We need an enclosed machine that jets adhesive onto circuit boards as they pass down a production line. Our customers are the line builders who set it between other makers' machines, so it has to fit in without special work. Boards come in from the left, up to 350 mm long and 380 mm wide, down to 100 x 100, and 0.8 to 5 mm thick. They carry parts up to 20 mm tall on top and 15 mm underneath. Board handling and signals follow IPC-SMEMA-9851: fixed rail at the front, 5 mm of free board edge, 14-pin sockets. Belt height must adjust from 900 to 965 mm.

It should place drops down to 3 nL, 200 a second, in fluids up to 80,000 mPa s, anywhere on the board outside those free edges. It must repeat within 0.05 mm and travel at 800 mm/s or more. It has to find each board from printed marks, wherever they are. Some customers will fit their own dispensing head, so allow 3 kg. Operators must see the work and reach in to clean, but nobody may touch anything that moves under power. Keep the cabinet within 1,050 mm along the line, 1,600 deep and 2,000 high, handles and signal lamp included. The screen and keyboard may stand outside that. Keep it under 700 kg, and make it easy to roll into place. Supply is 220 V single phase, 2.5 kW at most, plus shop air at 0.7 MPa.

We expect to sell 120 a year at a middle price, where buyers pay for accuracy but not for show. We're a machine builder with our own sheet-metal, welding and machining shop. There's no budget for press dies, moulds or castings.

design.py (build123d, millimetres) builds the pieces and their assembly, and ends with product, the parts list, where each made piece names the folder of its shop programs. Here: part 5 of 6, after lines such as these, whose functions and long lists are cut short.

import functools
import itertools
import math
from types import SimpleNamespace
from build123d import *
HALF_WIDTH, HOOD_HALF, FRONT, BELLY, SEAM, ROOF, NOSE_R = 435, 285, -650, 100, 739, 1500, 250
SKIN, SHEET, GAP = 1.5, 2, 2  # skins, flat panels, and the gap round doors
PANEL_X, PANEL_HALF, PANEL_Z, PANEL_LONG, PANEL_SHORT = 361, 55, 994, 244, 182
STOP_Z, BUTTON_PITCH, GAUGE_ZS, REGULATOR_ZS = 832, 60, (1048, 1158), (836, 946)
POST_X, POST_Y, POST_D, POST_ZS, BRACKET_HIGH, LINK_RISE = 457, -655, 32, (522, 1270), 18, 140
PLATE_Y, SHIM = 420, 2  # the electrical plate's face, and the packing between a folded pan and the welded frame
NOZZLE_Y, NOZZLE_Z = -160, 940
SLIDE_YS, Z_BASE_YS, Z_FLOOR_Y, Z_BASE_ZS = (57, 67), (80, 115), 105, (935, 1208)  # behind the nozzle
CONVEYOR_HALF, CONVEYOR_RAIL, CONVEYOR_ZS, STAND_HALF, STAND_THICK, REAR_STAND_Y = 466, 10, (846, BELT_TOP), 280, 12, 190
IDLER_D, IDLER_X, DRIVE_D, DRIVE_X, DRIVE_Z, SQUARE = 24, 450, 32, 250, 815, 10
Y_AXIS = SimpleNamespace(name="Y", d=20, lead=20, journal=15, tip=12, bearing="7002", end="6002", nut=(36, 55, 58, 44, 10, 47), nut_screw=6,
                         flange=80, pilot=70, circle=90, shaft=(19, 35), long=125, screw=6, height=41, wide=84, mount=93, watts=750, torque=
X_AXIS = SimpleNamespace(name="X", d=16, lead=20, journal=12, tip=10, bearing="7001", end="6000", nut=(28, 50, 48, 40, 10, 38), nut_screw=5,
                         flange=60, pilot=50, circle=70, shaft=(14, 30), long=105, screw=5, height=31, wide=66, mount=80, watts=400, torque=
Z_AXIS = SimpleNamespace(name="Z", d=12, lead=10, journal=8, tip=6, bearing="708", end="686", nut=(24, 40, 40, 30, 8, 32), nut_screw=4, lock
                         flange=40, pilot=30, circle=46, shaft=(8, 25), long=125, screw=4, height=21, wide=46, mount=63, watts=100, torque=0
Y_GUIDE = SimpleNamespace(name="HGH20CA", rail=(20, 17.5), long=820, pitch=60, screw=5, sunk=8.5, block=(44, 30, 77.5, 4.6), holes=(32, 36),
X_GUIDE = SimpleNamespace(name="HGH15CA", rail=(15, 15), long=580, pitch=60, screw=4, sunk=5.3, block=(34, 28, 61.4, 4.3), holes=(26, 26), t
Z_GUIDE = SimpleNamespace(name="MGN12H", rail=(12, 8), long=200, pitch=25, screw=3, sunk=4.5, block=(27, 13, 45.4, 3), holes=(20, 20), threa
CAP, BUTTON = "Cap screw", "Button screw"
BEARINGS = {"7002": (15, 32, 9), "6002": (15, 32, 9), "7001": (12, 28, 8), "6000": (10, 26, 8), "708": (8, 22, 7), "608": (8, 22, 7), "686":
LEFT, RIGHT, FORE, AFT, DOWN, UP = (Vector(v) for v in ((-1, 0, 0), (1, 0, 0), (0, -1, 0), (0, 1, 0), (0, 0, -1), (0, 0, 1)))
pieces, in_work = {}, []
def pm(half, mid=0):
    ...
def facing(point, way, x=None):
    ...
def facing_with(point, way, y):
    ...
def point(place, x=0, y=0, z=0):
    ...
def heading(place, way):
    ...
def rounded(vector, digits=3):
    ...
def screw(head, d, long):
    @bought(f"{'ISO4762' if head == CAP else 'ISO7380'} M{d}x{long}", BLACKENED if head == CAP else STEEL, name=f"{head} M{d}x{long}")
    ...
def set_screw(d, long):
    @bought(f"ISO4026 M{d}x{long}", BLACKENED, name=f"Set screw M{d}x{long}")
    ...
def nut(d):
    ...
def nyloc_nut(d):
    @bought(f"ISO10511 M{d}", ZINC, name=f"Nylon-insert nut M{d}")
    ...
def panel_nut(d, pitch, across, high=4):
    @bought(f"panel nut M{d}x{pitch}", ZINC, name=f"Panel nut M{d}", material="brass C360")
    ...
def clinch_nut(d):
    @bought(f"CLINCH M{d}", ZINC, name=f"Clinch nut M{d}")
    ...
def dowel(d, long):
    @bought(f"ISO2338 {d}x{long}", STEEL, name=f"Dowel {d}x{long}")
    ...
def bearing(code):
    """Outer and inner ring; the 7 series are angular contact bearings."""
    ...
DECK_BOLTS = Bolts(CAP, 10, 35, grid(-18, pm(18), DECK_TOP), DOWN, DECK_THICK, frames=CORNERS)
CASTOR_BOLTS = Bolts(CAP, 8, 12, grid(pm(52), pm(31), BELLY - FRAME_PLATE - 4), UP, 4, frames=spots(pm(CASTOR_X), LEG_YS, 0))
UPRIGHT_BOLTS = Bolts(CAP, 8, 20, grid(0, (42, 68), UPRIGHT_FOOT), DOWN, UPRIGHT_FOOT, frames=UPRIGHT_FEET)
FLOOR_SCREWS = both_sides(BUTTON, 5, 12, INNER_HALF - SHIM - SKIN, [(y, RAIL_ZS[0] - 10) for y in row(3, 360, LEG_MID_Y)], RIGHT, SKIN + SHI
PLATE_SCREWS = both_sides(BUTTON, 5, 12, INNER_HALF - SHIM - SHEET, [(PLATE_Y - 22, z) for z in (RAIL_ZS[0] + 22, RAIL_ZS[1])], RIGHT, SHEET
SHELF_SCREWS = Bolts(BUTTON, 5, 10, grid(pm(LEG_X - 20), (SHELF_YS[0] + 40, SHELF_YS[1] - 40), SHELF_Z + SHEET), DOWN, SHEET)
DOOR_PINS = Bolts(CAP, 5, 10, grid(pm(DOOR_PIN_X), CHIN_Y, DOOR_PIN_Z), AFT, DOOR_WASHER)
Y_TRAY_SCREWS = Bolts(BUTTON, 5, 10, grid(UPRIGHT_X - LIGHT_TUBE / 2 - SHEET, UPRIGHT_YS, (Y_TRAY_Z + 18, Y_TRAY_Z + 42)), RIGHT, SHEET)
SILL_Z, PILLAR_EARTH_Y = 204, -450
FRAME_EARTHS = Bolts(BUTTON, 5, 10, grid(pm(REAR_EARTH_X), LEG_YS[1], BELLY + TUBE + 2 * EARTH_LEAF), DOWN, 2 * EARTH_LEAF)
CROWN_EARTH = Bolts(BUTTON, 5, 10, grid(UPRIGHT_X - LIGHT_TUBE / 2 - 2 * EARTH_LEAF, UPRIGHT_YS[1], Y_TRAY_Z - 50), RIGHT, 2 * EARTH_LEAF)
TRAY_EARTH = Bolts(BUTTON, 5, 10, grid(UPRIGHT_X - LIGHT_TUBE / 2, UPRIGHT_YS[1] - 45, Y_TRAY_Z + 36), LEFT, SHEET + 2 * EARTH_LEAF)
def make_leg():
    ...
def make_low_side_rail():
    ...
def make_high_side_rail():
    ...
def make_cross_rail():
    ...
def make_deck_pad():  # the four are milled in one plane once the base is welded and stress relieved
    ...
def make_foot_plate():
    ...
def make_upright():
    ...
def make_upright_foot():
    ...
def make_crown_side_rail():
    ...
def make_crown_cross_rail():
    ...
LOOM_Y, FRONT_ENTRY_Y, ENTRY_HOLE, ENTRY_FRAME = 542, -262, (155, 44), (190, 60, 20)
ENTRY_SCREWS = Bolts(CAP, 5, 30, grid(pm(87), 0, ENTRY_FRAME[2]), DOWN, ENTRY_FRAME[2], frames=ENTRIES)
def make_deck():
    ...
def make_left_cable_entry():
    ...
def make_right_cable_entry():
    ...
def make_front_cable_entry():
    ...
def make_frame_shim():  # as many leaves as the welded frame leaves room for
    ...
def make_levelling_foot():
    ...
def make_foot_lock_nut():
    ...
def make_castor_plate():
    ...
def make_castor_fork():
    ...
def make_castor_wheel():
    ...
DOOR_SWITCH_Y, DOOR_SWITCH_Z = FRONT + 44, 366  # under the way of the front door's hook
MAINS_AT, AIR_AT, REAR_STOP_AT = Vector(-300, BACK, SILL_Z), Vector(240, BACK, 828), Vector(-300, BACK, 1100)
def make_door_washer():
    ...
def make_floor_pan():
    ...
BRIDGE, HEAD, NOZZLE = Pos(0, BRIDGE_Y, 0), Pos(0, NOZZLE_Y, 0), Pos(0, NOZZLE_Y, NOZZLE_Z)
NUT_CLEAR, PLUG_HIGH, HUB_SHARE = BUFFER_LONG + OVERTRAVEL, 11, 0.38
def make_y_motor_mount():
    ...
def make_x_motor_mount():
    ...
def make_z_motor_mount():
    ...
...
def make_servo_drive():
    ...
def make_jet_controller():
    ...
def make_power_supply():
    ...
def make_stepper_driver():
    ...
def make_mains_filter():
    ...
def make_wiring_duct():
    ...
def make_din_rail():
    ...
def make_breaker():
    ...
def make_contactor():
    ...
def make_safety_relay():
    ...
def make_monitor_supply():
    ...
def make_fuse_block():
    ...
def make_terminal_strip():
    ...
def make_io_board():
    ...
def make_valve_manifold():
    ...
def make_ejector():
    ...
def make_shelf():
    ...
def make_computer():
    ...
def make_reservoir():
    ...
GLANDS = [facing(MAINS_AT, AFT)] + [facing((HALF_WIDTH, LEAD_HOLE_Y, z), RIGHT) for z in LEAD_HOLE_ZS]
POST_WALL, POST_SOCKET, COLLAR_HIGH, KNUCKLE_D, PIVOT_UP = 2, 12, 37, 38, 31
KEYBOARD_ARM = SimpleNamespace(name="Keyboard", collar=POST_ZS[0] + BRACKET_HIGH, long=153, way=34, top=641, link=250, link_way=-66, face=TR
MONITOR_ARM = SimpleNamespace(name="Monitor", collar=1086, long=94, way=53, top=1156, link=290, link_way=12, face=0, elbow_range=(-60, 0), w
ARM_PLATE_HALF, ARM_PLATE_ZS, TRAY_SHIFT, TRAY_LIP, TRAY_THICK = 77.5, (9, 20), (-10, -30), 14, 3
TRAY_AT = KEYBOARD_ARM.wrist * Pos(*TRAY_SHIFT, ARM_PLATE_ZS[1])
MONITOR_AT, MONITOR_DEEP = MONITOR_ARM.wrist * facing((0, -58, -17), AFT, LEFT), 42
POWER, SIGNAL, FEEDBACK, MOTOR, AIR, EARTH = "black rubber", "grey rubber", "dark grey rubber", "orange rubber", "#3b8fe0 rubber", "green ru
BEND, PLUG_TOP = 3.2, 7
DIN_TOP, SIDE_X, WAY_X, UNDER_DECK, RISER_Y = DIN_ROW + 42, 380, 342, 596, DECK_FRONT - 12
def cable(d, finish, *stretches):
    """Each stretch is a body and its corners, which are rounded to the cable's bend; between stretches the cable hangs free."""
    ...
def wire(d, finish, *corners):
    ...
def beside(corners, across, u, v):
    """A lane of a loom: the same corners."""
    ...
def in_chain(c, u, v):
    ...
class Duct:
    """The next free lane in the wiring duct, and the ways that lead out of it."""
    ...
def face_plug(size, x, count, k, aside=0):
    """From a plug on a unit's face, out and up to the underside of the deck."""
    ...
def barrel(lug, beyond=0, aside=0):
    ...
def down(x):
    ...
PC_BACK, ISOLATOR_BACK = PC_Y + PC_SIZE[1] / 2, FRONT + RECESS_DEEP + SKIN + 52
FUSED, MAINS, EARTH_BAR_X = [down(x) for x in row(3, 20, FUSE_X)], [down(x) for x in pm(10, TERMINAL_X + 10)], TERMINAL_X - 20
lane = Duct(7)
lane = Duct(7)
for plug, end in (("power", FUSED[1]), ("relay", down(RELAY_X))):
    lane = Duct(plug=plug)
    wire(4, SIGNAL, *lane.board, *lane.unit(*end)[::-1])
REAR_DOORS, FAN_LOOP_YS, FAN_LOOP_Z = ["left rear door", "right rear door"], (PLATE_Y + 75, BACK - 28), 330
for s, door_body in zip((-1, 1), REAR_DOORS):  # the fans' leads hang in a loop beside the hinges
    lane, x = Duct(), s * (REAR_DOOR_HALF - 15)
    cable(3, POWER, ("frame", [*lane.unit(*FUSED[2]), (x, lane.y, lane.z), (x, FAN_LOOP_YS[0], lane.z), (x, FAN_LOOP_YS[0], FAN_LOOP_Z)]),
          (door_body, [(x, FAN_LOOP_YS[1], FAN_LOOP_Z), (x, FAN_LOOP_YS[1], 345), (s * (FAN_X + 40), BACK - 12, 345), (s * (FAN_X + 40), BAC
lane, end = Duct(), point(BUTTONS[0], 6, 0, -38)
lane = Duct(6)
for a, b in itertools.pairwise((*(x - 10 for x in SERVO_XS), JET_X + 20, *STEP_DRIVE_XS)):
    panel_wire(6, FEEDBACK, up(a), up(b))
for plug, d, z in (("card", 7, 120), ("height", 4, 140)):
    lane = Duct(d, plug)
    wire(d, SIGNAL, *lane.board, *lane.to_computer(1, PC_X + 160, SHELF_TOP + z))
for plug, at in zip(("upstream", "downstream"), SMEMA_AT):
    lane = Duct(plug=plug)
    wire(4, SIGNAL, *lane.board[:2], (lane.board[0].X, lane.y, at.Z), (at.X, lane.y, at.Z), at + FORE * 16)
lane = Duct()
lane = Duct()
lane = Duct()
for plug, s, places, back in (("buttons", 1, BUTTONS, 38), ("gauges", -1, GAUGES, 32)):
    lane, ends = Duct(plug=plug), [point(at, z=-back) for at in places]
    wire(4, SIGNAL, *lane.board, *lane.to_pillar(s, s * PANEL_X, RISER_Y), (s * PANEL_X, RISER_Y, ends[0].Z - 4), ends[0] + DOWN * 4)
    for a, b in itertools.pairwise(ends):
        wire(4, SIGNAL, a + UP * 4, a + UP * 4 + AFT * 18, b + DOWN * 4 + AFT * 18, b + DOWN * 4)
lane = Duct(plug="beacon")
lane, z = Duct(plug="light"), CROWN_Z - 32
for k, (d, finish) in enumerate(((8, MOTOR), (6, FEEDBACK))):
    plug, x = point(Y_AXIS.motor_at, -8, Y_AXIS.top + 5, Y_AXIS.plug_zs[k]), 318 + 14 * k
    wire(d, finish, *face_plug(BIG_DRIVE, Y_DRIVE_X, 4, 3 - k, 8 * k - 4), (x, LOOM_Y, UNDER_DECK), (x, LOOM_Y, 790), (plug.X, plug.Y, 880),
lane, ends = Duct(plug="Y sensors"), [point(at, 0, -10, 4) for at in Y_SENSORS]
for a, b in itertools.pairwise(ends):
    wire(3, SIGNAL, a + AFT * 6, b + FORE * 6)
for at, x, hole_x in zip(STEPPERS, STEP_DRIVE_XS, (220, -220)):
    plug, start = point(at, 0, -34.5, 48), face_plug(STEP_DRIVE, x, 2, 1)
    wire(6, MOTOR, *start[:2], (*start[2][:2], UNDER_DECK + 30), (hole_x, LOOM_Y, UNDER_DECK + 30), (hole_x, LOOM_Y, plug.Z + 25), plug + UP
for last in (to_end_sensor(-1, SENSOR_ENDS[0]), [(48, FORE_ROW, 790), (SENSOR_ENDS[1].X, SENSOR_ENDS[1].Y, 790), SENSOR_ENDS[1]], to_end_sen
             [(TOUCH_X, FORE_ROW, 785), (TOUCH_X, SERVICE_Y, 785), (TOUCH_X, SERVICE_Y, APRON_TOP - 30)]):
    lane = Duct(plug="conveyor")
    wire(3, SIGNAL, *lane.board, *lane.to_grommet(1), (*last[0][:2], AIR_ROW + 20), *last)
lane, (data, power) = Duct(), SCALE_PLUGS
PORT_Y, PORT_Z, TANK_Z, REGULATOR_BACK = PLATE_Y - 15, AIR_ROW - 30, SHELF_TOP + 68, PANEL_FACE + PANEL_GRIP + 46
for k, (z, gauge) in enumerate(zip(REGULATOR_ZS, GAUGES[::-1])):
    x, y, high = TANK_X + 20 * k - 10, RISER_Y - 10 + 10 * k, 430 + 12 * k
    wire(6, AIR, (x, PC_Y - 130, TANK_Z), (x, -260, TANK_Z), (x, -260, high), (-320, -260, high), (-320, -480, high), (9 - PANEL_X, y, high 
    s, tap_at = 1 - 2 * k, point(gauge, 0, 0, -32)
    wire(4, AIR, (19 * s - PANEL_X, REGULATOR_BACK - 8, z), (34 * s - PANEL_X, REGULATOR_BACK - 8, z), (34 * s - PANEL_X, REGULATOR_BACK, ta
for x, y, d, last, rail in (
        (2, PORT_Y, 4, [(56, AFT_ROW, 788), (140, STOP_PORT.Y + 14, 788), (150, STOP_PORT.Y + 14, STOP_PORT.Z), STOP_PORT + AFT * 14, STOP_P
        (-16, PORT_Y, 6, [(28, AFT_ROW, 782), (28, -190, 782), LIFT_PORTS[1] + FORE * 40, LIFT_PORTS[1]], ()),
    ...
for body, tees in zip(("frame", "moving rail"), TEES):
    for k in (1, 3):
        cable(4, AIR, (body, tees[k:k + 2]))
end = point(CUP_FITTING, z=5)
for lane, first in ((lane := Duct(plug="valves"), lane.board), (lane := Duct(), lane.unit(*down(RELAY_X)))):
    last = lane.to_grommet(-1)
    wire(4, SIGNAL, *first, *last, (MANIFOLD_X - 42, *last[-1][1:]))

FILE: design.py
def gantry(d, finish, source, u, v, last, slide=()):
    """Up through the deck and the riser's ties, along the Y tray and through its chain; then, for the head, down the mast and through the X chain."""
    u, v, to_head, y = u * LANE_U, v * LANE_V, last[0] == "carriage", RISER_FACE + LOOM_HALF
    tray_z, foot, head = Y_CHAIN.links[0].position.Z, point(Y_CHAIN.foot, 12), point(Y_CHAIN.head, 34)
    riser = beside([(LOOM_X, y, UNDER_DECK), (LOOM_X, y, LOOM_KINK_Z), (Y_CHAIN_X, y, LOOM_KINK_Z + Y_CHAIN_X - LOOM_X), (Y_CHAIN_X, y, tray_z), foot], RIGHT, u, v)
    low = point(X_CHAIN.foot, 12)
    mast = beside([head, (Y_CHAIN_X, X_CHAIN_Y, head.Z), (MAST_LOOM_X, X_CHAIN_Y, head.Z), (MAST_LOOM_X, X_CHAIN_Y, low.Z), low], RIGHT, u, v)
    stretches = [("frame", source(riser[0]) + riser), *in_chain(Y_CHAIN, u, v)]
    if to_head:
        start = point(X_CHAIN.head, 34)
        into_box = beside([start, (22, X_CHAIN_Y, start.Z), (22, NOZZLE_Y + CARRIAGE_BACK - 30, start.Z)], AFT, u, v)
        stretches += [("bridge", mast), *in_chain(X_CHAIN, -u, -v), ("carriage", into_box + last[1])]
    else:
        stretches += [("bridge", mast[:3] + last[1](mast[2]))]
    cable(d, finish, *stretches, *([("slide", slide)] if slide else []))


def from_drive(size, x, count, k):
    return lambda at: face_plug(size, x, count, k, 4 - 8 * (k % 2))


def from_board(plug):
    lane = Duct(plug=plug)
    return lambda at: lane.board + lane.to_deck_hole(1, at.X, at.Y)[:2]


def from_regulator(k):
    x, y, z, high = -PANEL_X - 9, RISER_Y - 10 + 10 * k, REGULATOR_ZS[k], UNDER_DECK - 22 + 10 * k
    return lambda at: [(x, REGULATOR_BACK, z), (x, y, z), (x, y, high), (-WAY_X, -420, high), (-WAY_X, 300, high), (SIDE_X, 300, high), (SIDE_X, at.Y, UNDER_DECK)]


def to_x_servo(k):
    plug = point(X_AXIS.motor_at, 0, X_AXIS.top + 5, X_AXIS.plug_zs[k]) + AFT * 8
    return "bridge", lambda at: [(at.X, at.Y, plug.Z), (plug.X, at.Y - 40 + 30 * k, plug.Z), plug]


def over_z_servo(x, above=28):
    """Out through the slot of the head box and over the Z servo."""
    top = Z_BASE_ZS[1] + Z_AXIS.long + above
    return [(x, NOZZLE_Y + 190, HEAD_SLOT_Z), (x, NOZZLE_Y + HEAD_BOX_Y - 24, HEAD_SLOT_Z), (x, NOZZLE_Y + HEAD_BOX_Y - 24, top)]


def to_z_servo(k):
    plug, first = point(Z_AXIS.motor_at, 0, Z_AXIS.top + PLUG_HIGH, Z_AXIS.plug_zs[k]), over_z_servo(13 - 13 * k)
    return "carriage", first + [(0, plug.Y - 36 + 12 * k, first[-1][2]), plug + FORE * (36 - 12 * k), plug]


def to_bulkhead(at):
    return "carriage", [point(at, z=-60), point(at, z=-14)]


def head_plug(name):
    return [point(HEAD_BOARD_AT, *HEAD_PLUGS[name], PCB + PLUG_TOP + z) for z in (26, 0)]

def from_above(x, y, z, top=290):
    """Down to a plug or fitting on the slide, from the foot of an arch that has slack for the slide's travel."""
    return [point(NOZZLE, x, y, top), point(NOZZLE, x, y, z)]


X_SENSOR_ENDS, Z_SENSOR_ENDS = ([point(at, 0, -8, 4) for at in sensors] for sensors in (X_SENSORS, Z_SENSORS))
gantry(7, MOTOR, from_drive(SMALL_DRIVE, SMALL_DRIVE_XS[0], 4, 3), -2, -1, to_x_servo(0))
gantry(7, MOTOR, from_drive(SMALL_DRIVE, SMALL_DRIVE_XS[1], 4, 3), -2, 1, to_z_servo(0))
gantry(6, FEEDBACK, from_drive(SMALL_DRIVE, SMALL_DRIVE_XS[0], 4, 2), -1, -1, to_x_servo(1))
gantry(6, FEEDBACK, from_drive(SMALL_DRIVE, SMALL_DRIVE_XS[1], 4, 2), -1, 1, to_z_servo(1))
gantry(4, SIGNAL, from_board("X sensors"), 0, -1, ("bridge", lambda at: [(at.X, at.Y, 1135), X_SENSOR_ENDS[2] + Vector(45, 4, 0), X_SENSOR_ENDS[2] + RIGHT * 6]))
gantry(6, FEEDBACK, lambda at: [(PC_X + 180, PC_BACK, 300), (PC_X + 180, PC_BACK + 70, 300), (SIDE_X, 330, 420), (SIDE_X, 470, UNDER_DECK)], 0, 1,
       ("carriage", over_z_servo(-13, above=-10)), from_above(CAMERA_X, 0, CAMERA_ZS[1] + 14, top=350))
gantry(4, SIGNAL, from_board("head"), 1, -1, ("carriage", head_plug("trunk")))
gantry(5, POWER, from_drive(JET_BOX, JET_X, 3, 2), 1, 1, to_bulkhead(HEAD_SOCKETS[0]))
for k, (v, target) in enumerate(((-1, (21, 18, 46)), (1, (0, SYRINGE_Y, 164)))):
    fitting = AIR_FITTINGS[1 - k]
    gantry(6, AIR, from_regulator(k), 2, v, to_bulkhead(fitting))
    rising = [point(fitting, z=14), point(fitting, z=40), point(fitting, z=48) + UP * 20]  # both tubes arch over the slide, with slack for its travel
    cable(6, AIR, ("carriage", rising), ("slide", from_above(*target)))

# On the bridge and the head: X and Z sensors, jet valve and its heater, ring light and height sensor
for a, b in itertools.pairwise(X_SENSOR_ENDS):
    cable(3, SIGNAL, ("bridge", [a + RIGHT * 6, b + LEFT * 6]))
for a, b in itertools.pairwise(Z_SENSOR_ENDS):
    cable(3, SIGNAL, ("carriage", [a + UP * 6, b + DOWN * 6]))
end, (over, plug) = Z_SENSOR_ENDS[2], head_plug("Z sensors")
cable(3, SIGNAL, ("carriage", [end + UP * 6, end + UP * 50, (71, end.Y, over.Z), (71, NOZZLE_Y + CARRIAGE_BACK + 10, over.Z), (over.X, NOZZLE_Y + CARRIAGE_BACK + 10, over.Z), over, plug]))
cable(4, SIGNAL, ("carriage", head_plug("tools")[::-1] + [point(HEAD_SOCKETS[1], z=-30), point(HEAD_SOCKETS[1], z=-14)]))
RING_PLUG = point(CAMERA_AT, 0, -20, LENS_Z - 5)
for socket, aside, last in ((0, 3, from_above(0, 36, 100, top=300)), (0, -3, from_above(-VALVE_HALF - 28, -4, 14) + [point(NOZZLE, -VALVE_HALF, -4, 14)]),
                            (1, -3, from_above(CAMERA_X, -42, LENS_Z - 5, top=240) + [RING_PLUG]), (1, 3, from_above(LASER_X, -24, LASER_Z + LASER_SIZE[2], top=240))):
    rising = [point(HEAD_SOCKETS[socket], aside, 0, z) + UP * rise for z, rise in ((24, 0), (36, 0), (44, 14))]
    cable(4, POWER, ("carriage", rising), ("slide", last))

# The keyboard's lead, and the monitor's video and 12 V leads, along the backs of their arms
lane = Duct()
for a, d, aside, first, last in (
        (KEYBOARD_ARM, 6, 0, None, [point(TRAY_AT, *p) for p in ((0, 125, -40), (0, 125, TRAY_LIP + 3.5), (0, 86, TRAY_LIP + 3.5), (0, 56, 10))]),
        (MONITOR_ARM, 6, -2.2, None, [point(MONITOR_AT, 30, -72, z) for z in (22, 0)]),
        (MONITOR_ARM, 4, 3.2, [*lane.unit(*FUSED[2]), *lane.to_pillar(1, 0, 0)[:2]], [point(MONITOR_AT, 14, -72, z) for z in (22, 0)])):
    k = a is MONITOR_ARM
    x, z, gland, rise, lift = PC_X + 195 + 10 * k, 425 + 12 * k + aside, GLANDS[1 + k] * Pos(aside, 0, 0), a.top - a.collar, UP * aside
    first = first or [(x, PC_BACK, 330), (x, PC_BACK + 40, 330)]
    inside = [*first, (WAY_X, PC_BACK + 40, z), (WAY_X, -420, z), (400 - 10 * k, gland.position.Y, z), (400 - 10 * k, gland.position.Y, gland.position.Z), point(gland, z=32)]
    cable(d, POWER, ("frame", inside + [point(a.at, a.long - 10, 32, rise - 18) + lift] + [point(a.at, a.long + 16, 29, rise - 14)] * (not k)),
          (f"{a.name.lower()} link", [point(a.elbow, s * a.link, 26, PIVOT_UP - 8 + climb * LINK_RISE) + lift for s, climb in ((0.15, 0.15), (0.4, 0.4), (0.55, 0.55), (0.75, 0.45))[:3 + k]]), (a.name.lower(), last))

# The width's home sensor to its driver
end, start = point(WIDTH_SENSOR, z=WIDTH_SENSOR_OUT - 45), face_plug(STEP_DRIVE, STEP_DRIVE_XS[1], 2, 0, 7)
wire(3, SIGNAL, *start[:2], (*start[2][:2], UNDER_DECK + 60), (end.X, start[2][1], UNDER_DECK + 60), (end.X, start[2][1], end.Z), end)


def from_earth_bar():
    lane = Duct()
    return lane, lane.unit(*down(EARTH_BAR_X))


def into(lug, aside=0, lead=30):
    return [barrel(lug, lead, aside), barrel(lug, 0, aside)]


# Earth: from the mains cord to the electrical plate and on to the earth bar; from the bar to the base frame and the rear panel, and from the frame to the rear doors
lane = Duct()
wire(3, EARTH, MAINS_AT + Vector(7, -12, 0), MAINS_AT + Vector(7, -50, 0), (-250, 540, lane.z), (-250, lane.y, lane.z), *lane.unit(EARTH_X, DUCT_Z + 40)[::-1], *into(PLATE_LUG, -1.5, 12))
lane, first = from_earth_bar()
wire(3, EARTH, *first, *lane.unit(EARTH_X, DUCT_Z + 40)[::-1], *into(PLATE_LUG, 1.5, 12))
EARTH_BAR = [Vector(EARTH_BAR_X + x, PLATE_Y + 24, DIN_ROW - 42) for x in pm(5)]
wire(3, EARTH, EARTH_BAR[0], (EARTH_BAR[0].X, EARTH_BAR[0].Y, barrel(FRAME_LUGS[0]).Z), *into(FRAME_LUGS[0], -1.5, 50))
wire(3, EARTH, EARTH_BAR[1], (EARTH_BAR[1].X, EARTH_BAR[1].Y, SILL_Z - 8), barrel(PANEL_LUG, 30) + FORE * 50, *into(PANEL_LUG))
for s, name, on_frame, on_door in zip((-1, 1), REAR_DOORS, FRAME_LUGS, DOOR_LUGS):  # each door's wire rises in a loop beside the hinges
    corner = barrel(on_frame, 25, 1.5) + UP * 32
    cable(3, EARTH, ("frame", [*into(on_frame, 1.5, 25)[::-1], corner, corner + Vector(s * 85, 20, 0)]), (name, [barrel(on_door, 25) + Vector(s * 22, -14, 0), *into(on_door, 0, 25)]))

# From the bar to each lower pillar and on to the upper one, to both side covers, and to the front door, whose wire hangs in a loop
FRONT_DOOR_LUG, HOOD_LUG, *COVER_LUGS = STUD_LUGS
for s, lower, upper, cover in ((1, *PILLAR_LUGS[:2], COVER_LUGS[1]), (-1, *PILLAR_LUGS[2:], COVER_LUGS[0])):
    (lane, first), end = from_earth_bar(), barrel(lower, 0, -1.5)
    wire(3, EARTH, *first, *lane.to_pillar(s, end.X, end.Y), end)
    wire(3, EARTH, *into(lower, 1.5, 200)[::-1], (end.X, RISER_Y, 690), (end.X, RISER_Y, 790), *into(upper))
    (lane, first), end = from_earth_bar(), barrel(cover, 40)
    wire(3, EARTH, *first, lane.end(s), (lane.end(s)[0], end.Y, lane.z), (lane.end(s)[0], end.Y, end.Z), *into(cover, 0, 40))
(lane, first), end = from_earth_bar(), barrel(FRONT_DOOR_LUG, 30)
cable(3, EARTH, ("frame", [*first, *lane.to_pillar(-1, end.X, -440), (end.X, -440, 230)]), ("front door", [end + Vector(0, 80, -120), *into(FRONT_DOOR_LUG)]))

# From the bar through the deck to the upper frame, from there to the Y tray, and from the tray under the roof to the hood
(lane, first), end, hole = from_earth_bar(), barrel(CROWN_LUG, 30), Vector(305, LOOM_Y + 14, 0)
wire(3, EARTH, *first, *lane.to_deck_hole(1, hole.X, hole.Y), hole + UP * 800, (end.X - 10, end.Y - 30, 900), end + DOWN * 60, barrel(CROWN_LUG, 0, -1.5))
over = barrel(TRAY_LUG, 25, -1.5)
wire(3, EARTH, *into(CROWN_LUG, 1.5)[::-1], end + Vector(-16, -20, 0), over + Vector(-16, 20, 0), *into(TRAY_LUG, -1.5, 25))
over, end = barrel(TRAY_LUG, 185, 1.5), barrel(HOOD_LUG, 30)
cable(3, EARTH, ("frame", [barrel(TRAY_LUG, 0, 1.5), over, (over.X, -100, over.Z), (end.X, -150, over.Z - 10), (end.X, -190, over.Z - 20)]), ("hood", [end + DOWN * 55, *into(HOOD_LUG)]))

# The front door's switch to the safety relay, in series with the hood's
lane = Duct()
wire(4, POWER, *lane.unit(*down(RELAY_X)), *lane.to_pillar(-1, 7 - HOOD_HALF, -540), (7 - HOOD_HALF, -540, 290), (7 - HOOD_HALF, DOOR_SWITCH_Y, 290), (7 - HOOD_HALF, DOOR_SWITCH_Y, DOOR_SWITCH_Z - 44))

# ---------------------------------------------------------------- Assembly

copies, bodies, joins = {}, {"frame": []}, []


def out(at):
    return heading(at, UP)


def inward(at):
    return heading(at, DOWN)


def outboard(at):
    return RIGHT if at.position.X > 0 else LEFT


def way_in(way, travel, size=None):
    """One straight move, or a list of moves from the place outward."""
    if isinstance(way, list):
        return {"path": [rounded(move) for move in way]}
    return {"from": rounded(way, 6), "travel": travel or round(sum(abs(a * b) for a, b in zip(way, size)) + 15)}


def round_to_the_side(*moves):
    """The way through a side opening, given for the right side and mirrored for the left."""
    return lambda at: [outboard(at) * x + Vector(0, y, z) for x, y, z in moves]


class Unit:
    """A sub-assembly: its steps in their order, and the body that carries it."""

    def __init__(self, name, body="frame"):
        self.name, self.body, self.steps = name, body, []

    def put(self, make, way=UP, travel=None, at=None, only=None, body=None, together=False, **words):
        """Places copies of a piece, each in a step of its own or together with those put just before."""
        shape, placed = make(), []
        places = at or make.at
        places = [places[k] for k in only] if only else places
        pieces[make.title] = {**make.entry, **({"threads": make.threads} if make.threads else {})}
        for k, place in enumerate(places):
            known = copies.setdefault(make.title, [])
            name, copy = f"{make.title}-{len(known) + 1}", place * shape
            known.append(SimpleNamespace(name=name, box=copy.bounding_box(optimal=False), at=place))
            bodies.setdefault(body[k] if isinstance(body, list) else body or self.body, []).append(name)
            placed.append(copy)
            if together:
                self.steps[k - len(places)]["put"].append(name)
                continue
            self.steps.append({"put": [name], **(words or way_in(way(place) if callable(way) else way, travel, known[-1].box.size))})
        return placed

    def gather(self, count):
        """Merges the last steps, as far as they come from one side."""
        merged = {}
        for step in self.steps[-count:]:
            merged.setdefault(tuple(step["from"]), {**step, "put": []})["put"] += step["put"]
        self.steps[-count:] = merged.values()

    def small(self, make, places, way=out, **words):
        placed = self.put(make, way, at=places, **words)
        self.gather(len(placed))
        return placed

    def screws(self, b, only=None, travel=None, **words):
        return self.small(screw(b.head, b.d, b.long), shifted(b.at[only or slice(None)], -b.sunk), travel=travel or b.long + b.sunk + 2, **words)

    def nuts(self, b, only=None, kind=nut, **words):
        return self.small(kind(b.d), [at * Pos(0, 0, -b.grip) * Rot(180, 0, 0) for at in b.at[only or slice(None)]], travel=b.long + b.sunk - b.grip + 4, **words)

    def clinch_nuts(self, b, only=None):
        return self.nuts(b, only, clinch_nut)

    def nyloc_nuts(self, b, only=None, **words):
        return self.nuts(b, only, nyloc_nut, **words)

    def dowels(self, b, way, **words):
        return self.small(dowel(b.d, b.long), shifted(b.at, -b.long / 2), way, **words)

    def panel_nuts(self, places, grip, size=(22, 1, 27), **words):
        return self.small(panel_nut(*size), [at * Pos(0, 0, -grip) * Rot(180, 0, 0) for at in places], travel=45, **words)

    def take(self, unit, way, travel=None):
        """Builds another unit aside and sets it in."""
        self.steps += [{"group": unit.name, "steps": unit.steps}, {"put": ["@" + unit.name], **way_in(way, travel)}]
        return self


def named(make, index=0):
    return copies[getattr(make, "title", make)][index].name


def every(make):
    return [c.name for c in copies[getattr(make, "title", make)]]


def join(kind, first, *others):
    """Joins the copies of a piece to those of other pieces that they meet in the same body."""
    body_of = {name: body for body, names in bodies.items() for name in names}
    for other in others:
        for a, b in itertools.product(*(copies[getattr(m, "title", m)] for m in (first, other))):
            meet = all(low < top + 0.06 and bottom < high + 0.06 for low, high, bottom, top in zip(a.box.min, a.box.max, b.box.min, b.box.max))
            if meet and a is not b and body_of[a.name] == body_of[b.name] and [b.name, a.name, kind] not in joins:
                joins.append([a.name, b.name, kind])


def half(b, k, parts=2):
    return slice(k * len(b.at) // parts, (k + 1) * len(b.at) // parts)


def shifted(places, z):
    return [at * Pos(0, 0, z) for at in places]


machine, base, panel, shelf, deck, crown = (Unit(name) for name in ("machine", "base frame", "electrical panel", "shelf", "deck", "upper frame"))
fixed_rail, moving_rail, rear_stand, service = Unit("fixed rail"), Unit("moving rail", "moving rail"), Unit("rear stand"), Unit("apron")
y_drive, x_drive, z_drive = Unit("Y drive"), Unit("X drive", "bridge"), Unit("Z drive", "carriage")
y_screw, x_screw, z_screw = Unit("Y screw", "bridge"), Unit("X screw", "carriage"), Unit("Z screw", "slide")
z_unit, z_slide, head_box = Unit("Z unit", "carriage"), Unit("Z slide", "slide"), Unit("head box", "carriage")
lower_left, lower_right, upper_left, upper_right = (Unit(f"{name} pillar") for name in ("lower left", "lower right", "upper left", "upper right"))
left_cover, right_cover, rear, hood, door, station = Unit("left cover"), Unit("right cover"), Unit("rear"), Unit("hood", "hood"), Unit("front door", "front door"), Unit("operator station")
left_controls_unit, right_controls_unit, x_chain, y_chain = Unit("left panel"), Unit("right panel"), Unit("X chain"), Unit("Y chain")
handle, purge_lid, IDLER_BODIES = Unit("handle", "hood"), Unit("purge lid"), [f"idler {k}" for k in range(1, 9)]
SCREW_BODIES, SPRING_RODS, SPRING_TUBES = (["left " + name, "right " + name] for name in ("width screw", "spring rod", "spring tube"))
clamps, PIN_BODIES = [Unit(name, name) for name in (f"{rail} clamp {k}" for rail in ("front", "rear") for k in (1, 2, 3))], [f"support pin {k}" for k in range(1, 4)]
FLOOR_SHIMS, PLATE_SHIMS = ([facing_with(point(at, z=-b.grip), out(at), way) for at in b.at] for b, way in ((FLOOR_SCREWS, UP), (PLATE_SCREWS, FORE)))
HEAD_NUT = (12, 1, 15)

if __name__ == "__main__":
    assembly = Compound(children=[
        # Base frame, feet and castors
        *base.put(make_leg),  # Leg
        *base.put(make_low_side_rail, outboard),  # Low side rail
        *base.put(make_high_side_rail, outboard),  # High side rail
        *base.put(make_cross_rail, lambda at: AFT if at.position.Y > 0 else FORE),  # Cross rail
        *base.put(make_deck_pad),  # Deck pad
        *base.put(make_foot_plate, DOWN),  # Foot plate
        *machine.take(base, UP, 100).put(make_door_washer, FORE),  # Door washer
        *machine.screws(DOOR_PINS),  # Cap screw M5x10
        *machine.put(make_earth_lock_washer, at=FRAME_LUGS),  # Earth lock washer
        *machine.put(make_earth_lug, at=FRAME_LUGS),  # Earth lug
        *machine.screws(FRAME_EARTHS),  # Button screw M5x10
        *machine.put(make_foot_lock_nut, DOWN),  # Foot lock nut
        *machine.put(make_levelling_foot, DOWN, 110),  # Levelling foot
        *machine.put(make_castor_plate, DOWN),  # Castor plate
        *machine.put(make_castor_fork, together=True),  # Castor fork
        *machine.put(make_castor_wheel, together=True),  # Castor wheel
        *machine.screws(CASTOR_BOLTS),  # Cap screw M8x12
        *machine.put(make_floor_pan, UP, 650),  # Floor pan
        *machine.small(make_frame_shim, FLOOR_SHIMS, UP, travel=70),  # Frame shim
        *machine.screws(FLOOR_SCREWS),  # Button screw M5x12
        # Electrical plate, computer and air
        *panel.put(make_electrical_plate),  # Electrical plate
        *panel.clinch_nuts(EARTH_SCREW),  # Clinch nut M5
        *[copy for b in PLATE_PATTERNS for copy in panel.clinch_nuts(b)],  # Clinch nut M4
        *panel.clinch_nuts(IO_BOARD_SCREWS),  # Clinch nut M3
        *panel.put(make_grommet, AFT),  # Grommet
        *panel.put(make_wiring_duct, AFT),  # Wiring duct
        *panel.screws(DUCT_SCREWS),  # Button screw M4x8
        *panel.put(make_din_rail, AFT),  # Din rail
        *panel.screws(DIN_SCREWS),  # Button screw M4x6
        *panel.put(make_breaker, AFT),  # Breaker
        *panel.put(make_contactor, AFT),  # Contactor
        *panel.put(make_safety_relay, AFT),  # Safety relay
        *panel.put(make_monitor_supply, AFT),  # Monitor supply
        *panel.put(make_fuse_block, AFT),  # Fuse block
        *panel.put(make_terminal_strip, AFT),  # Terminal strip
        *panel.put(make_y_servo_drive, AFT),  # Y servo drive
        *panel.put(make_servo_drive, AFT),  # Servo drive
        *panel.put(make_jet_controller, AFT),  # Jet controller
        *panel.put(make_power_supply, AFT),  # Power supply
        *panel.put(make_mains_filter, AFT),  # Mains filter
        *panel.put(make_stepper_driver, AFT),  # Stepper driver
        *panel.screws(MODULE_SCREWS),  # Button screw M4x8
        *panel.small(make_board_spacer, IO_BOARD_SCREWS.at),  # Board spacer
        *panel.put(make_io_board, AFT),  # IO board
        *panel.screws(IO_BOARD_SCREWS),  # Button screw M3x14
        *panel.put(make_valve_manifold, FORE),  # Valve manifold
        *panel.put(make_ejector, FORE),  # Ejector
        *panel.screws(AIR_SCREWS),  # Button screw M4x8
        *panel.put(make_earth_lock_washer, AFT, at=[PLATE_LUG]),  # Earth lock washer
        *panel.put(make_earth_lug, AFT, at=[PLATE_LUG]),  # Earth lug
        *panel.screws(EARTH_SCREW),  # Button screw M5x10
        *machine.take(panel, FORE, 100).small(make_frame_shim, PLATE_SHIMS, FORE, travel=40),  # Frame shim
        *machine.put(screw(BUTTON, 5, 12), lambda at: [out(at) * 14, FORE * 60, outboard(at) * -60, UP * 600], at=PLATE_SCREWS.at),  # Button screw M5x12
        *shelf.put(make_shelf),  # Shelf
        *shelf.clinch_nuts(PC_SCREWS),  # Clinch nut M5
        *shelf.clinch_nuts(TANK_SCREWS),  # Clinch nut M5
        *machine.take(shelf, [UP * 10, RIGHT * 800]).screws(SHELF_SCREWS),  # Button screw M5x10
        *machine.put(make_computer, UP, 560),  # Computer
        *machine.screws(PC_SCREWS),  # Button screw M5x8
        *machine.put(make_reservoir, UP, 560),  # Reservoir
        *machine.screws(TANK_SCREWS),  # Button screw M5x8
        # Deck and conveyor
        *deck.put(make_deck),  # Deck
        *deck.dowels(BEAM_POST_DOWELS, UP),  # Dowel 8x20
        *deck.put(make_beam_post),  # Beam post
        *deck.screws(BEAM_POST_BOLTS),  # Cap screw M10x35
        *deck.put(make_left_cable_entry),  # Left cable entry
        *deck.put(make_right_cable_entry),  # Right cable entry
        *deck.put(make_front_cable_entry),  # Front cable entry
        *deck.screws(ENTRY_SCREWS),  # Cap screw M5x30
        *deck.put(make_lift_cylinder),  # Lift cylinder
        *deck.put(make_lift_ram, body="lift table", together=True),  # Lift ram
        *deck.screws(LIFT_BOLTS),  # Cap screw M5x16
        *deck.put(make_lift_plate, body="lift table"),  # Lift plate
        *deck.screws(LIFT_PLATE_SCREWS, body="lift table"),  # Button screw M5x14
        *fixed_rail.put(make_conveyor_rail, only=[0]),  # Conveyor rail
        *fixed_rail.put(make_belt_bed, AFT, only=[0, 1]),  # Belt bed
        *fixed_rail.screws(BED_SCREWS, half(BED_SCREWS, 0)),  # Cap screw M3x14
        *fixed_rail.put(make_guide_strip, only=[0]),  # Guide strip
        *fixed_rail.screws(GUIDE_STRIP_SCREWS, half(GUIDE_STRIP_SCREWS, 0)),  # Button screw M3x14
        *fixed_rail.put(make_clamp_lip, only=[0]),  # Clamp lip
        *fixed_rail.screws(LIP_SCREWS, half(LIP_SCREWS, 0)),  # Button screw M3x16
        *fixed_rail.put(make_idler_shim, out, at=IDLERS[:4]),  # Idler shim
        *fixed_rail.put(make_idler, out, at=IDLERS[:4], body=IDLER_BODIES[:4]),  # Idler
        *fixed_rail.put(bearing("625")[0], out, at=shifted(IDLERS[:4], IDLER_SPACER), body=IDLER_BODIES[:4]),  # Bearing 625 outer ring
        *fixed_rail.put(bearing("625")[1], at=shifted(IDLERS[:4], IDLER_SPACER), together=True),  # Bearing 625 inner ring
        *fixed_rail.screws(SNUB_SCREWS, half(SNUB_SCREWS, 0)),  # Button screw M5x16
        *fixed_rail.screws(TENSION_SCREWS, half(TENSION_SCREWS, 0)),  # Button screw M5x25
        *fixed_rail.nyloc_nuts(TENSION_SCREWS, half(TENSION_SCREWS, 0)),  # Nylon-insert nut M5
        *[copy for k in (0, 1, 2) for copy in clamps[k].put(make_clamp_bar, only=[k])],  # Clamp bar
        *[copy for k in (0, 1, 2) for copy in clamps[k].put(make_clamp_cylinder, DOWN, 15, only=[k], body=fixed_rail.body)],  # Clamp cylinder
        *[copy for k in (0, 1, 2) for copy in clamps[k].put(make_clamp_rod, only=[k], together=True)],  # Clamp rod
        *[copy for k in (0, 1, 2) for copy in fixed_rail.take(clamps[k], AFT, 30).screws(CLAMP_SCREWS, half(CLAMP_SCREWS, k, 6))],  # Cap screw M3x20
        *fixed_rail.small(make_shoulder_screw, make_shoulder_screw.at[:6]),  # Shoulder screw
        *fixed_rail.put(make_sensor_tab, DOWN),  # Sensor tab
        *fixed_rail.screws(BOARD_SENSOR_SCREWS),  # Cap screw M3x8
        *fixed_rail.put(make_board_sensor),  # Board sensor
        *fixed_rail.panel_nuts(make_board_sensor.at, SHEET, (8, 1, 12, 3)),  # Panel nut M8
        *fixed_rail.put(make_front_stand, FORE),  # Front stand
        *fixed_rail.screws(RAIL_BOLTS, half(RAIL_BOLTS, 0)),  # Cap screw M6x14
        *fixed_rail.put(bearing("608")[0], AFT, at=shifted(LEAD_SCREWS, FRONT_STAND_Y - 7)),  # Bearing 608 outer ring
        *fixed_rail.put(bearing("608")[1], at=shifted(LEAD_SCREWS, FRONT_STAND_Y - 7), body=SCREW_BODIES, together=True),  # Bearing 608 inner ring
        *fixed_rail.put(bearing("6804")[0], AFT, at=shifted(DRIVE_PULLEYS[:1], HUB_CLIP_Z)),  # Bearing 6804 outer ring
        *fixed_rail.put(bearing("6804")[1], at=shifted(DRIVE_PULLEYS[:1], HUB_CLIP_Z), body="belt shaft", together=True),  # Bearing 6804 inner ring
        *fixed_rail.put(make_drive_pulley, AFT, only=[0], body="belt shaft"),  # Drive pulley

        *fixed_rail.put(make_hub_clip, FORE, only=[0], body="belt shaft"),  # Hub clip
        # The endless belts are slipped over the pulleys' flanges from the board's side, with the end idlers slack
        *fixed_rail.put(make_edge_belt, only=[0], in_place="wound"),  # Edge belt
        *fixed_rail.put(make_shaft_stub, AFT, body="belt shaft"),  # Shaft stub
        *fixed_rail.small(set_screw(4, 6), [DRIVE_PULLEYS[0] * facing((SQUARE / 2 + 6, 0, HUB_SCREW_Z), RIGHT)], body="belt shaft"),  # Set screw M4x6
        *fixed_rail.put(make_shaft_sleeve, AFT, body="belt shaft"),  # Shaft sleeve
        *fixed_rail.put(make_stop_arm, AFT),  # Stop arm
        *fixed_rail.screws(STOP_ARM_SCREWS),  # Cap screw M4x20
        *fixed_rail.put(make_stop_cylinder, AFT),  # Stop cylinder
        *fixed_rail.put(make_stop_pin, body="stop pin", together=True),  # Stop pin
        *fixed_rail.screws(STOP_SCREWS),  # Cap screw M3x20
        *deck.take(fixed_rail, UP, 200).screws(STAND_BOLTS, slice(0, None, 2)),  # Cap screw M6x30
        *deck.put(make_guide_shaft, AFT, 30),  # Guide shaft
        *deck.put(make_width_screw, AFT, 30, body=SCREW_BODIES),  # Width screw
        *deck.put(make_width_collar, AFT, 470, only=[0]),  # Width collar
        *moving_rail.put(make_conveyor_rail, only=[1]),  # Conveyor rail
        *moving_rail.put(make_belt_bed, FORE, only=[2, 3]),  # Belt bed
        *moving_rail.screws(BED_SCREWS, half(BED_SCREWS, 1)),  # Cap screw M3x14
        *moving_rail.put(make_guide_strip, only=[1]),  # Guide strip
        *moving_rail.screws(GUIDE_STRIP_SCREWS, half(GUIDE_STRIP_SCREWS, 1)),  # Button screw M3x14
        *moving_rail.put(make_clamp_lip, only=[1]),  # Clamp lip
        *moving_rail.screws(LIP_SCREWS, half(LIP_SCREWS, 1)),  # Button screw M3x16
        *moving_rail.put(make_idler_shim, out, at=IDLERS[4:]),  # Idler shim
        *moving_rail.put(make_idler, out, at=IDLERS[4:], body=IDLER_BODIES[4:]),  # Idler
        *moving_rail.put(bearing("625")[0], out, at=shifted(IDLERS[4:], IDLER_SPACER), body=IDLER_BODIES[4:]),  # Bearing 625 outer ring
        *moving_rail.put(bearing("625")[1], at=shifted(IDLERS[4:], IDLER_SPACER), together=True),  # Bearing 625 inner ring
        *moving_rail.screws(SNUB_SCREWS, half(SNUB_SCREWS, 1)),  # Button screw M5x16
        *moving_rail.screws(TENSION_SCREWS, half(TENSION_SCREWS, 1)),  # Button screw M5x25
        *moving_rail.nyloc_nuts(TENSION_SCREWS, half(TENSION_SCREWS, 1)),  # Nylon-insert nut M5
        *[copy for k in (3, 4, 5) for copy in clamps[k].put(make_clamp_bar, only=[k])],  # Clamp bar
        *[copy for k in (3, 4, 5) for copy in clamps[k].put(make_clamp_cylinder, DOWN, 15, only=[k], body=moving_rail.body)],  # Clamp cylinder
        *[copy for k in (3, 4, 5) for copy in clamps[k].put(make_clamp_rod, only=[k], together=True)],  # Clamp rod
        *[copy for k in (3, 4, 5) for copy in moving_rail.take(clamps[k], FORE, 30).screws(CLAMP_SCREWS, half(CLAMP_SCREWS, k, 6))],  # Cap screw M3x20
        *moving_rail.small(make_shoulder_screw, make_shoulder_screw.at[6:]),  # Shoulder screw
        *moving_rail.put(make_left_slider, AFT),  # Left slider
        *moving_rail.put(make_right_slider, AFT),  # Right slider
        *moving_rail.screws(RAIL_BOLTS, half(RAIL_BOLTS, 1)),  # Cap screw M6x14
        *moving_rail.put(make_guide_bush, AFT),  # Guide bush
        *moving_rail.screws(BUSH_SCREWS),  # Cap screw M4x14
        *moving_rail.put(make_width_nut, AFT),  # Width nut
        *moving_rail.screws(LEAD_NUT_SCREWS),  # Cap screw M4x14
        *moving_rail.put(bearing("6804")[0], FORE, at=shifted(DRIVE_PULLEYS[1:], HUB_CLIP_Z)),  # Bearing 6804 outer ring
        *moving_rail.put(bearing("6804")[1], at=shifted(DRIVE_PULLEYS[1:], HUB_CLIP_Z), body="sliding pulley", together=True),  # Bearing 6804 inner ring
        *moving_rail.small(make_keeper_screw, KEEPERS),  # Keeper screw
        *moving_rail.put(make_drive_pulley, FORE, only=[1], body="sliding pulley"),  # Drive pulley
        *moving_rail.put(make_hub_clip, AFT, only=[1], body="sliding pulley"),  # Hub clip
        *moving_rail.put(make_edge_belt, only=[1], in_place="wound"),  # Edge belt
        *deck.take(moving_rail, AFT, 300).put(make_width_collar, AFT, only=[1]),  # Width collar
        *deck.small(set_screw(6, 6), [at * facing((14, 0, COLLAR / 2), RIGHT) for at in COLLARS]),  # Set screw M6x6
        *deck.put(make_square_shaft, AFT, 260, body="belt shaft"),  # Square shaft
        *deck.small(set_screw(4, 6), [SLEEVE_AT * at for at in SLEEVE_SCREWS], body="belt shaft"),  # Set screw M4x6
        *rear_stand.put(make_rear_stand),  # Rear stand
        *rear_stand.dowels(STEPPER_DOWELS, AFT),  # Dowel 4x10
        *rear_stand.put(bearing("608")[0], FORE, at=shifted(LEAD_SCREWS + make_square_shaft.at, REAR_STAND_Y)),  # Bearing 608 outer ring
        *rear_stand.put(bearing("608")[1], at=shifted(LEAD_SCREWS + make_square_shaft.at, REAR_STAND_Y), body=SCREW_BODIES + ["belt shaft"], together=True),  # Bearing 608 inner ring
        *rear_stand.put(make_width_sensor, FORE),  # Width sensor
        *rear_stand.panel_nuts([WIDTH_SENSOR], STAND_THICK, (8, 1, 12, 3)),  # Panel nut M8
        *deck.take(rear_stand, AFT, 60).screws(STAND_BOLTS, slice(1, None, 2)),  # Cap screw M6x30
        # The stands' screws are tightened once the dowels are in
        *deck.dowels(STAND_DOWELS, DOWN, travel=35),  # Dowel 6x20
        *deck.put(make_timing_pulley, AFT, body=SCREW_BODIES),  # Timing pulley
        *deck.small(set_screw(3, 5), [at * facing((9, 0, 12), RIGHT) for at in TIMING_PULLEYS], body=SCREW_BODIES),  # Set screw M3x5
        *deck.put(make_timing_belt, in_place="wound"),  # Timing belt
        *deck.put(make_stepper_coupling, AFT, body=["belt shaft", SCREW_BODIES[0]]),  # Stepper coupling
        *deck.put(make_stepper_mount, AFT),  # Stepper mount
        *deck.put(make_stepper_stator, AFT, 30),  # Stepper stator
        *deck.put(make_stepper_rotor, body=["belt shaft", SCREW_BODIES[0]], together=True),  # Stepper rotor
        *deck.screws(STEPPER_BOLTS, travel=130),  # Cap screw M4x65
        *deck.screws(STEPPER_CLAMP_SCREWS, body=["belt shaft"] * 2 + SCREW_BODIES[:1] * 2),  # Cap screw M2.5x8
        *deck.put(make_pin_magnet, body=PIN_BODIES),  # Pin magnet
        *deck.put(make_support_pin, body=PIN_BODIES),  # Support pin
        *deck.small(nut(6), shifted(SUPPORT_PINS, PIN_HIGH), body=PIN_BODIES),  # Nut M6
        *deck.small(set_screw(6, 40), shifted(SUPPORT_PINS, PIN_TIP), body=PIN_BODIES),  # Set screw M6x40
        *deck.put(make_scale),  # Scale
        *deck.screws(SCALE_BOLTS),  # Cap screw M5x30
        *machine.take(deck, UP, 100).screws(DECK_BOLTS),  # Cap screw M10x35
        # Y axis
        *machine.dowels(BEAM_DOWELS, UP),  # Dowel 6x16
        *machine.put(make_left_beam),  # Left beam
        *machine.put(make_right_beam),  # Right beam
        *machine.screws(BEAM_BOLTS),  # Cap screw M8x80
        *machine.put(Y_GUIDE.rails),  # Y rail
        *machine.screws(Y_GUIDE.rail_screws),  # Cap screw M5x20
        *machine.put(Y_GUIDE.blocks, lambda at: heading(at, RIGHT), 430, body="bridge"),  # Y guide block
        *[copy for b in (Y_AXIS.mount_dowels, Y_AXIS.end_dowels) for copy in machine.dowels(b, RIGHT)],  # Dowel 6x20
        *y_drive.put(make_y_motor_mount),  # Y motor mount
        *y_drive.put(bearing(Y_AXIS.bearing)[0], inward, 35, at=[Y_AXIS.at * Pos(0, 0, z) for z in (Y_AXIS.bearing_w, 0)]),  # Bearing 7002 outer ring
        *y_drive.put(bearing(Y_AXIS.bearing)[1], at=[Y_AXIS.at * Pos(0, 0, z) for z in (Y_AXIS.bearing_w, 0)], body="Y screw", together=True),  # Bearing 7002 inner ring
        *y_drive.put(make_y_bearing_cap, inward),  # Y bearing cap
        *y_drive.screws(Y_AXIS.cap_screws),  # Cap screw M4x12
        *y_drive.put(Y_AXIS.buffer, out, only=[0]),  # Y buffer
        *y_screw.put(Y_AXIS.ball_screw, body="Y screw"),  # Y ball screw
        *y_screw.put(Y_AXIS.ball_nut, together=True),  # Y ball nut
        *y_screw.put(make_y_nut_housing, out, 110 - Y_AXIS.nut_z),  # Y nut housing
        *y_screw.screws(Y_AXIS.nut_bolts),  # Cap screw M6x20
        *y_drive.take(y_screw, inward(Y_AXIS.at), 90).put(Y_AXIS.lock_nut, out, 90, body="Y screw"),  # Y lock nut
        *y_drive.put(Y_AXIS.buffer, inward, 45, only=[1]),  # Y buffer
        *y_drive.put(make_y_end_block, inward),  # Y end block
        *y_drive.put(bearing(Y_AXIS.end)[0], inward, 35, at=shifted([Y_AXIS.end_at], -1 - BEARINGS[Y_AXIS.end][2])),  # Bearing 6002 outer ring
        *y_drive.put(bearing(Y_AXIS.end)[1], at=shifted([Y_AXIS.end_at], -1 - BEARINGS[Y_AXIS.end][2]), body="Y screw", together=True),  # Bearing 6002 inner ring
        *y_drive.put(Y_AXIS.end_clip, inward, 35, body="Y screw"),  # Y end clip
        *y_drive.put(Y_AXIS.disc_coupling, out, 80, body="Y screw"),  # Y coupling
        *y_drive.put(Y_AXIS.stator, out, 50),  # Y servo stator
        *y_drive.put(Y_AXIS.rotor, body="Y screw", together=True),  # Y servo rotor
        *y_drive.screws(Y_AXIS.motor_bolts, travel=Y_AXIS.long + 15),  # Cap screw M6x20
        *y_drive.screws(Y_AXIS.clamp_screws, body="Y screw", travel=Y_AXIS.top + 15),  # Cap screw M5x16
        *machine.take(y_drive, RIGHT, 100).screws(Y_AXIS.mount_bolts),  # Cap screw M6x70
        *machine.screws(Y_AXIS.end_bolts),  # Cap screw M6x65
        *machine.put(make_riser_strip, AFT),  # Riser strip
        *machine.screws(RISER_SCREWS),  # Button screw M5x10
        *machine.put(make_axis_sensor, out, at=Y_SENSORS),  # Axis sensor
        *machine.screws(Y_SENSOR_SCREWS),  # Cap screw M3x10
        *machine.put(make_left_saddle, body="bridge"),  # Left saddle
        *machine.put(make_right_saddle, body="bridge"),  # Right saddle
        *machine.screws(Y_GUIDE.block_screws, body="bridge"),  # Cap screw M5x20
        *machine.screws(Y_AXIS.housing_bolts, body="bridge"),  # Cap screw M6x25
        *machine.put(make_flag, out, only=[0], body="bridge"),  # Flag
        *machine.screws(FLAG_SCREWS, half(FLAG_SCREWS, 0), body="bridge"),  # Cap screw M4x10
        # X axis
        *machine.dowels(BRIDGE_DOWELS, UP, body="bridge"),  # Dowel 6x16
        *machine.put(make_bridge, body="bridge"),  # Bridge
        *machine.screws(BRIDGE_BOLTS, body="bridge"),  # Cap screw M8x50
        *machine.put(X_GUIDE.rails, body="bridge"),  # X rail
        *machine.screws(X_GUIDE.rail_screws, body="bridge"),  # Cap screw M4x20
        *machine.put(X_GUIDE.blocks, lambda at: heading(at, RIGHT), 320, body="carriage"),  # X guide block
        *[copy for b in (X_AXIS.mount_dowels, X_AXIS.end_dowels) for copy in machine.dowels(b, UP, body="bridge")],  # Dowel 5x12
        *x_drive.put(make_x_motor_mount),  # X motor mount
        *x_drive.put(bearing(X_AXIS.bearing)[0], inward, 35, at=[X_AXIS.at * Pos(0, 0, z) for z in (X_AXIS.bearing_w, 0)]),  # Bearing 7001 outer ring
        *x_drive.put(bearing(X_AXIS.bearing)[1], at=[X_AXIS.at * Pos(0, 0, z) for z in (X_AXIS.bearing_w, 0)], body="X screw", together=True),  # Bearing 7001 inner ring
        *x_drive.put(make_x_bearing_cap, inward),  # X bearing cap
        *x_drive.screws(X_AXIS.cap_screws),  # Cap screw M4x12
        *x_drive.put(X_AXIS.buffer, out, only=[0]),  # X buffer
        *x_screw.put(X_AXIS.ball_screw, body="X screw"),  # X ball screw
        *x_screw.put(X_AXIS.ball_nut, together=True),  # X ball nut
        *x_screw.put(make_x_nut_housing, out, 110 - X_AXIS.nut_z),  # X nut housing
        *x_screw.screws(X_AXIS.nut_bolts),  # Cap screw M5x20
        *x_drive.take(x_screw, inward(X_AXIS.at), 90).put(X_AXIS.lock_nut, out, 90, body="X screw"),  # X lock nut
        *x_drive.put(X_AXIS.buffer, inward, 45, only=[1]),  # X buffer
        *x_drive.put(make_x_end_block, inward),  # X end block
        *x_drive.put(bearing(X_AXIS.end)[0], inward, 35, at=shifted([X_AXIS.end_at], -1 - BEARINGS[X_AXIS.end][2])),  # Bearing 6000 outer ring
        *x_drive.put(bearing(X_AXIS.end)[1], at=shifted([X_AXIS.end_at], -1 - BEARINGS[X_AXIS.end][2]), body="X screw", together=True),  # Bearing 6000 inner ring
        *x_drive.put(X_AXIS.end_clip, inward, 35, body="X screw"),  # X end clip
        *x_drive.put(X_AXIS.disc_coupling, out, 80, body="X screw"),  # X coupling
        *x_drive.put(X_AXIS.stator, out, 50),  # X servo stator
        *x_drive.put(X_AXIS.rotor, body="X screw", together=True),  # X servo rotor
        *x_drive.screws(X_AXIS.motor_bolts, travel=X_AXIS.long + 15),  # Cap screw M5x16
        *x_drive.screws(X_AXIS.clamp_screws, body="X screw", travel=X_AXIS.top + 15),  # Cap screw M4x12
        *machine.take(x_drive, UP, 100).screws(X_AXIS.mount_bolts, body="bridge"),  # Cap screw M5x50
        *machine.screws(X_AXIS.end_bolts, body="bridge"),  # Cap screw M5x50
        *machine.put(make_axis_sensor, out, at=X_SENSORS, body="bridge"),  # Axis sensor
        *machine.screws(X_SENSOR_SCREWS, body="bridge"),  # Cap screw M3x10
        *machine.put(make_x_tray, AFT, body="bridge"),  # X tray
        *machine.screws(X_TRAY_SCREWS, body="bridge"),  # Cap screw M4x10
        *machine.put(make_mast, AFT, body="bridge"),  # Mast
        *machine.screws(MAST_BOLTS, body="bridge"),  # Cap screw M5x14
        *machine.put(make_mast_strip, AFT, body="bridge"),  # Mast strip
        *machine.screws(MAST_STRIP_SCREWS, body="bridge"),  # Button screw M5x8
        *machine.put(make_carriage, body="carriage"),  # Carriage
        *machine.screws(X_GUIDE.block_screws, body="carriage"),  # Cap screw M4x16
        *machine.screws(X_AXIS.housing_bolts, body="carriage"),  # Cap screw M5x20
        *machine.put(make_flag, out, only=[1], body="carriage"),  # Flag
        *machine.screws(FLAG_SCREWS, half(FLAG_SCREWS, 1), body="carriage"),  # Cap screw M4x10
        # Z axis and dispensing head
        *z_unit.put(make_z_base),  # Z base
        *z_unit.put(Z_GUIDE.rails, FORE),  # Z rail
        *z_unit.screws(Z_GUIDE.rail_screws),  # Cap screw M3x10
        *z_unit.put(Z_GUIDE.blocks, lambda at: heading(at, RIGHT), 110, body="slide"),  # Z guide block
        *[copy for b in (Z_AXIS.mount_dowels, Z_AXIS.end_dowels) for copy in z_unit.dowels(b, FORE)],  # Dowel 4x10
        *z_drive.put(make_z_motor_mount),  # Z motor mount
        *z_drive.put(bearing(Z_AXIS.bearing)[0], inward, 35, at=[Z_AXIS.at * Pos(0, 0, z) for z in (Z_AXIS.bearing_w, 0)]),  # Bearing 708 outer ring
        *z_drive.put(bearing(Z_AXIS.bearing)[1], at=[Z_AXIS.at * Pos(0, 0, z) for z in (Z_AXIS.bearing_w, 0)], body="Z screw", together=True),  # Bearing 708 inner ring
        *z_drive.put(make_z_bearing_cap, inward),  # Z bearing cap
        *z_drive.screws(Z_AXIS.cap_screws),  # Cap screw M3x10
        *z_drive.put(Z_AXIS.buffer, out, only=[0]),  # Z buffer
        *z_screw.put(Z_AXIS.ball_screw, body="Z screw"),  # Z ball screw
        *z_screw.put(Z_AXIS.ball_nut, together=True),  # Z ball nut
        *z_screw.put(make_z_nut_housing, out, 110 - Z_AXIS.nut_z),  # Z nut housing
        *z_screw.screws(Z_AXIS.nut_bolts),  # Cap screw M4x14
        *z_drive.take(z_screw, inward(Z_AXIS.at), 90).put(Z_AXIS.lock_nut, out, 90, body="Z screw"),  # Z lock nut
        *z_drive.put(Z_AXIS.buffer, inward, 45, only=[1]),  # Z buffer
        *z_drive.put(make_z_end_block, inward),  # Z end block
        *z_drive.put(bearing(Z_AXIS.end)[0], inward, 35, at=shifted([Z_AXIS.end_at], -1 - BEARINGS[Z_AXIS.end][2])),  # Bearing 686 outer ring
        *z_drive.put(bearing(Z_AXIS.end)[1], at=shifted([Z_AXIS.end_at], -1 - BEARINGS[Z_AXIS.end][2]), body="Z screw", together=True),  # Bearing 686 inner ring
        *z_drive.put(Z_AXIS.end_clip, inward, 35, body="Z screw"),  # Z end clip
        *z_drive.put(Z_AXIS.disc_coupling, out, 80, body="Z screw"),  # Z coupling
        *z_drive.put(Z_AXIS.stator, out, 50),  # Z servo stator
        *z_drive.put(Z_AXIS.rotor, body="Z screw", together=True),  # Z servo rotor
        *z_drive.screws(Z_AXIS.motor_bolts, travel=Z_AXIS.long + 15),  # Cap screw M4x12
        *z_drive.screws(Z_AXIS.clamp_screws, body="Z screw", travel=Z_AXIS.top + 15),  # Cap screw M2.5x8
        *z_unit.take(z_drive, FORE, 60).screws(Z_AXIS.mount_bolts),  # Cap screw M4x35
        *z_unit.screws(Z_AXIS.end_bolts),  # Cap screw M4x35
        *z_unit.put(make_axis_sensor, out, at=Z_SENSORS),  # Axis sensor
        *z_unit.screws(Z_SENSOR_SCREWS),  # Cap screw M3x10
        *z_slide.put(make_z_slide),  # Z slide
        *z_slide.put(make_valve_holder, FORE),  # Valve holder
        *z_slide.screws(VALVE_HOLDER_SCREWS),  # Cap screw M4x14
        *z_slide.put(make_camera_holder, FORE),  # Camera holder
        *z_slide.screws(CAMERA_HOLDER_SCREWS),  # Cap screw M4x14
        *z_slide.put(make_z_flag, AFT),  # Z flag
        *z_slide.screws(Z_FLAG_SCREWS),  # Cap screw M3x8
        *z_unit.take(z_slide, FORE, 60).screws(Z_GUIDE.block_screws, body="slide"),  # Cap screw M3x8
        *z_unit.screws(Z_AXIS.housing_bolts, body="slide"),  # Cap screw M4x12
        *machine.dowels(Z_BASE_DOWELS, FORE, body="carriage"),  # Dowel 5x16
        *machine.take(z_unit, FORE, 60).screws(Z_BASE_BOLTS, body="carriage"),  # Cap screw M6x35
        *machine.put(make_height_sensor, FORE, body="slide"),  # Height sensor
        *machine.screws(LASER_SCREWS, body="slide"),  # Cap screw M3x25
        *machine.put(make_jet_valve, FORE, 110, body="slide"),  # Jet valve
        *machine.put(make_jet_solenoid, body="slide", together=True),  # Jet solenoid
        *machine.screws(VALVE_SCREWS, body="slide"),  # Cap screw M3x25
        *machine.put(make_syringe, UP, 90, body="slide"),  # Syringe
        *machine.put(make_syringe_cap, body="slide", together=True),  # Syringe cap
        *machine.put(make_camera, FORE, body="slide"),  # Camera
        *machine.screws(CAMERA_SCREWS, body="slide"),  # Cap screw M3x16
        *machine.put(make_lens, DOWN, 10, body="slide"),  # Lens
        *machine.put(make_ring_light, DOWN, 10, body="slide"),  # Ring light
        *machine.small(make_board_spacer, HEAD_BOARD_SCREWS.at, body="carriage"),  # Board spacer
        *machine.put(make_head_board, body="carriage"),  # Head board
        *machine.screws(HEAD_BOARD_SCREWS, body="carriage"),  # Button screw M3x16
        *head_box.put(make_head_box),  # Head box
        *head_box.put(make_head_grommet, FORE),  # Head grommet
        *head_box.put(make_air_fitting, FORE),  # Air fitting
        *head_box.put(make_head_socket, FORE),  # Head socket
        *head_box.panel_nuts(AIR_FITTINGS + HEAD_SOCKETS, SKIN, HEAD_NUT),  # Panel nut M12
        *machine.take(head_box, UP, 130).screws(HEAD_BOX_SCREWS, body="carriage"),  # Button screw M4x8
        *x_chain.put(make_fixed_chain_end, only=[0], body="bridge"),  # Fixed chain end
        # The chains come with their links snapped together, and only their cross bars are opened for the cables
        *x_chain.put(make_chain_link, at=X_CHAIN.links, body=X_CHAIN.bodies, in_place="opened"),  # Chain link
        *x_chain.put(make_moving_chain_end, only=[0], body="carriage", in_place="opened"),  # Moving chain end
        *machine.take(x_chain, LEFT, 400).screws(X_CHAIN.foot_screws, travel=45, body="bridge"),  # Button screw M4x12
        *machine.nyloc_nuts(X_CHAIN.foot_screws, body="bridge"),  # Nylon-insert nut M4
        *machine.screws(X_CHAIN.head_screws, travel=45, body="carriage"),  # Button screw M4x12
        *machine.nyloc_nuts(X_CHAIN.head_screws, body="carriage"),  # Nylon-insert nut M4
        # Apron and service plate
        *service.put(make_apron),  # Apron
        *service.put(make_service_plate),  # Service plate
        *service.screws(SERVICE_SCREWS),  # Button screw M4x10
        *service.nuts(SERVICE_SCREWS),  # Nut M4
        *service.put(make_calibration_pad),  # Calibration pad
        *service.put(make_touch_sensor, DOWN),  # Touch sensor
        *service.put(make_purge_cup),  # Purge cup
        *service.put(make_cup_fitting, RIGHT),  # Cup fitting
        *machine.take(service, UP, 180).screws(APRON_SCREWS),  # Button screw M4x10
        *machine.screws(APRON_FOOT_SCREWS),  # Button screw M5x10
        *machine.put(make_purge_liner),  # Purge liner
        *purge_lid.put(make_purge_lid),  # Purge lid
        *purge_lid.put(make_purge_boot),  # Purge boot
        # Upper frame
        *crown.put(make_upright),  # Upright
        *crown.put(make_upright_foot, DOWN),  # Upright foot
        *crown.put(make_crown_side_rail),  # Crown side rail
        *crown.put(make_crown_cross_rail),  # Crown cross rail
        *machine.take(purge_lid, UP, 20).take(crown, [UP * 185, AFT * 25, UP * 600]).screws(UPRIGHT_BOLTS, half(UPRIGHT_BOLTS, 0)),  # Cap screw M8x20
        *machine.screws(UPRIGHT_BOLTS, half(UPRIGHT_BOLTS, 1)),  # Cap screw M8x20
        *machine.put(make_y_tray, LEFT, 3),  # Y tray
        *machine.screws(Y_TRAY_SCREWS),  # Button screw M5x10
        *machine.screws(TRAY_EARTH),  # Button screw M5x10
        *machine.put(make_earth_lock_washer, LEFT, at=[CROWN_LUG, TRAY_LUG]),  # Earth lock washer
        *machine.put(make_earth_lug, LEFT, at=[CROWN_LUG, TRAY_LUG]),  # Earth lug
        *machine.screws(CROWN_EARTH),  # Button screw M5x10
        *machine.nuts(TRAY_EARTH),  # Nut M5
        *y_chain.put(make_fixed_chain_end, only=[1]),  # Fixed chain end
        *y_chain.put(make_chain_link, at=Y_CHAIN.links, body=Y_CHAIN.bodies, in_place="opened"),  # Chain link
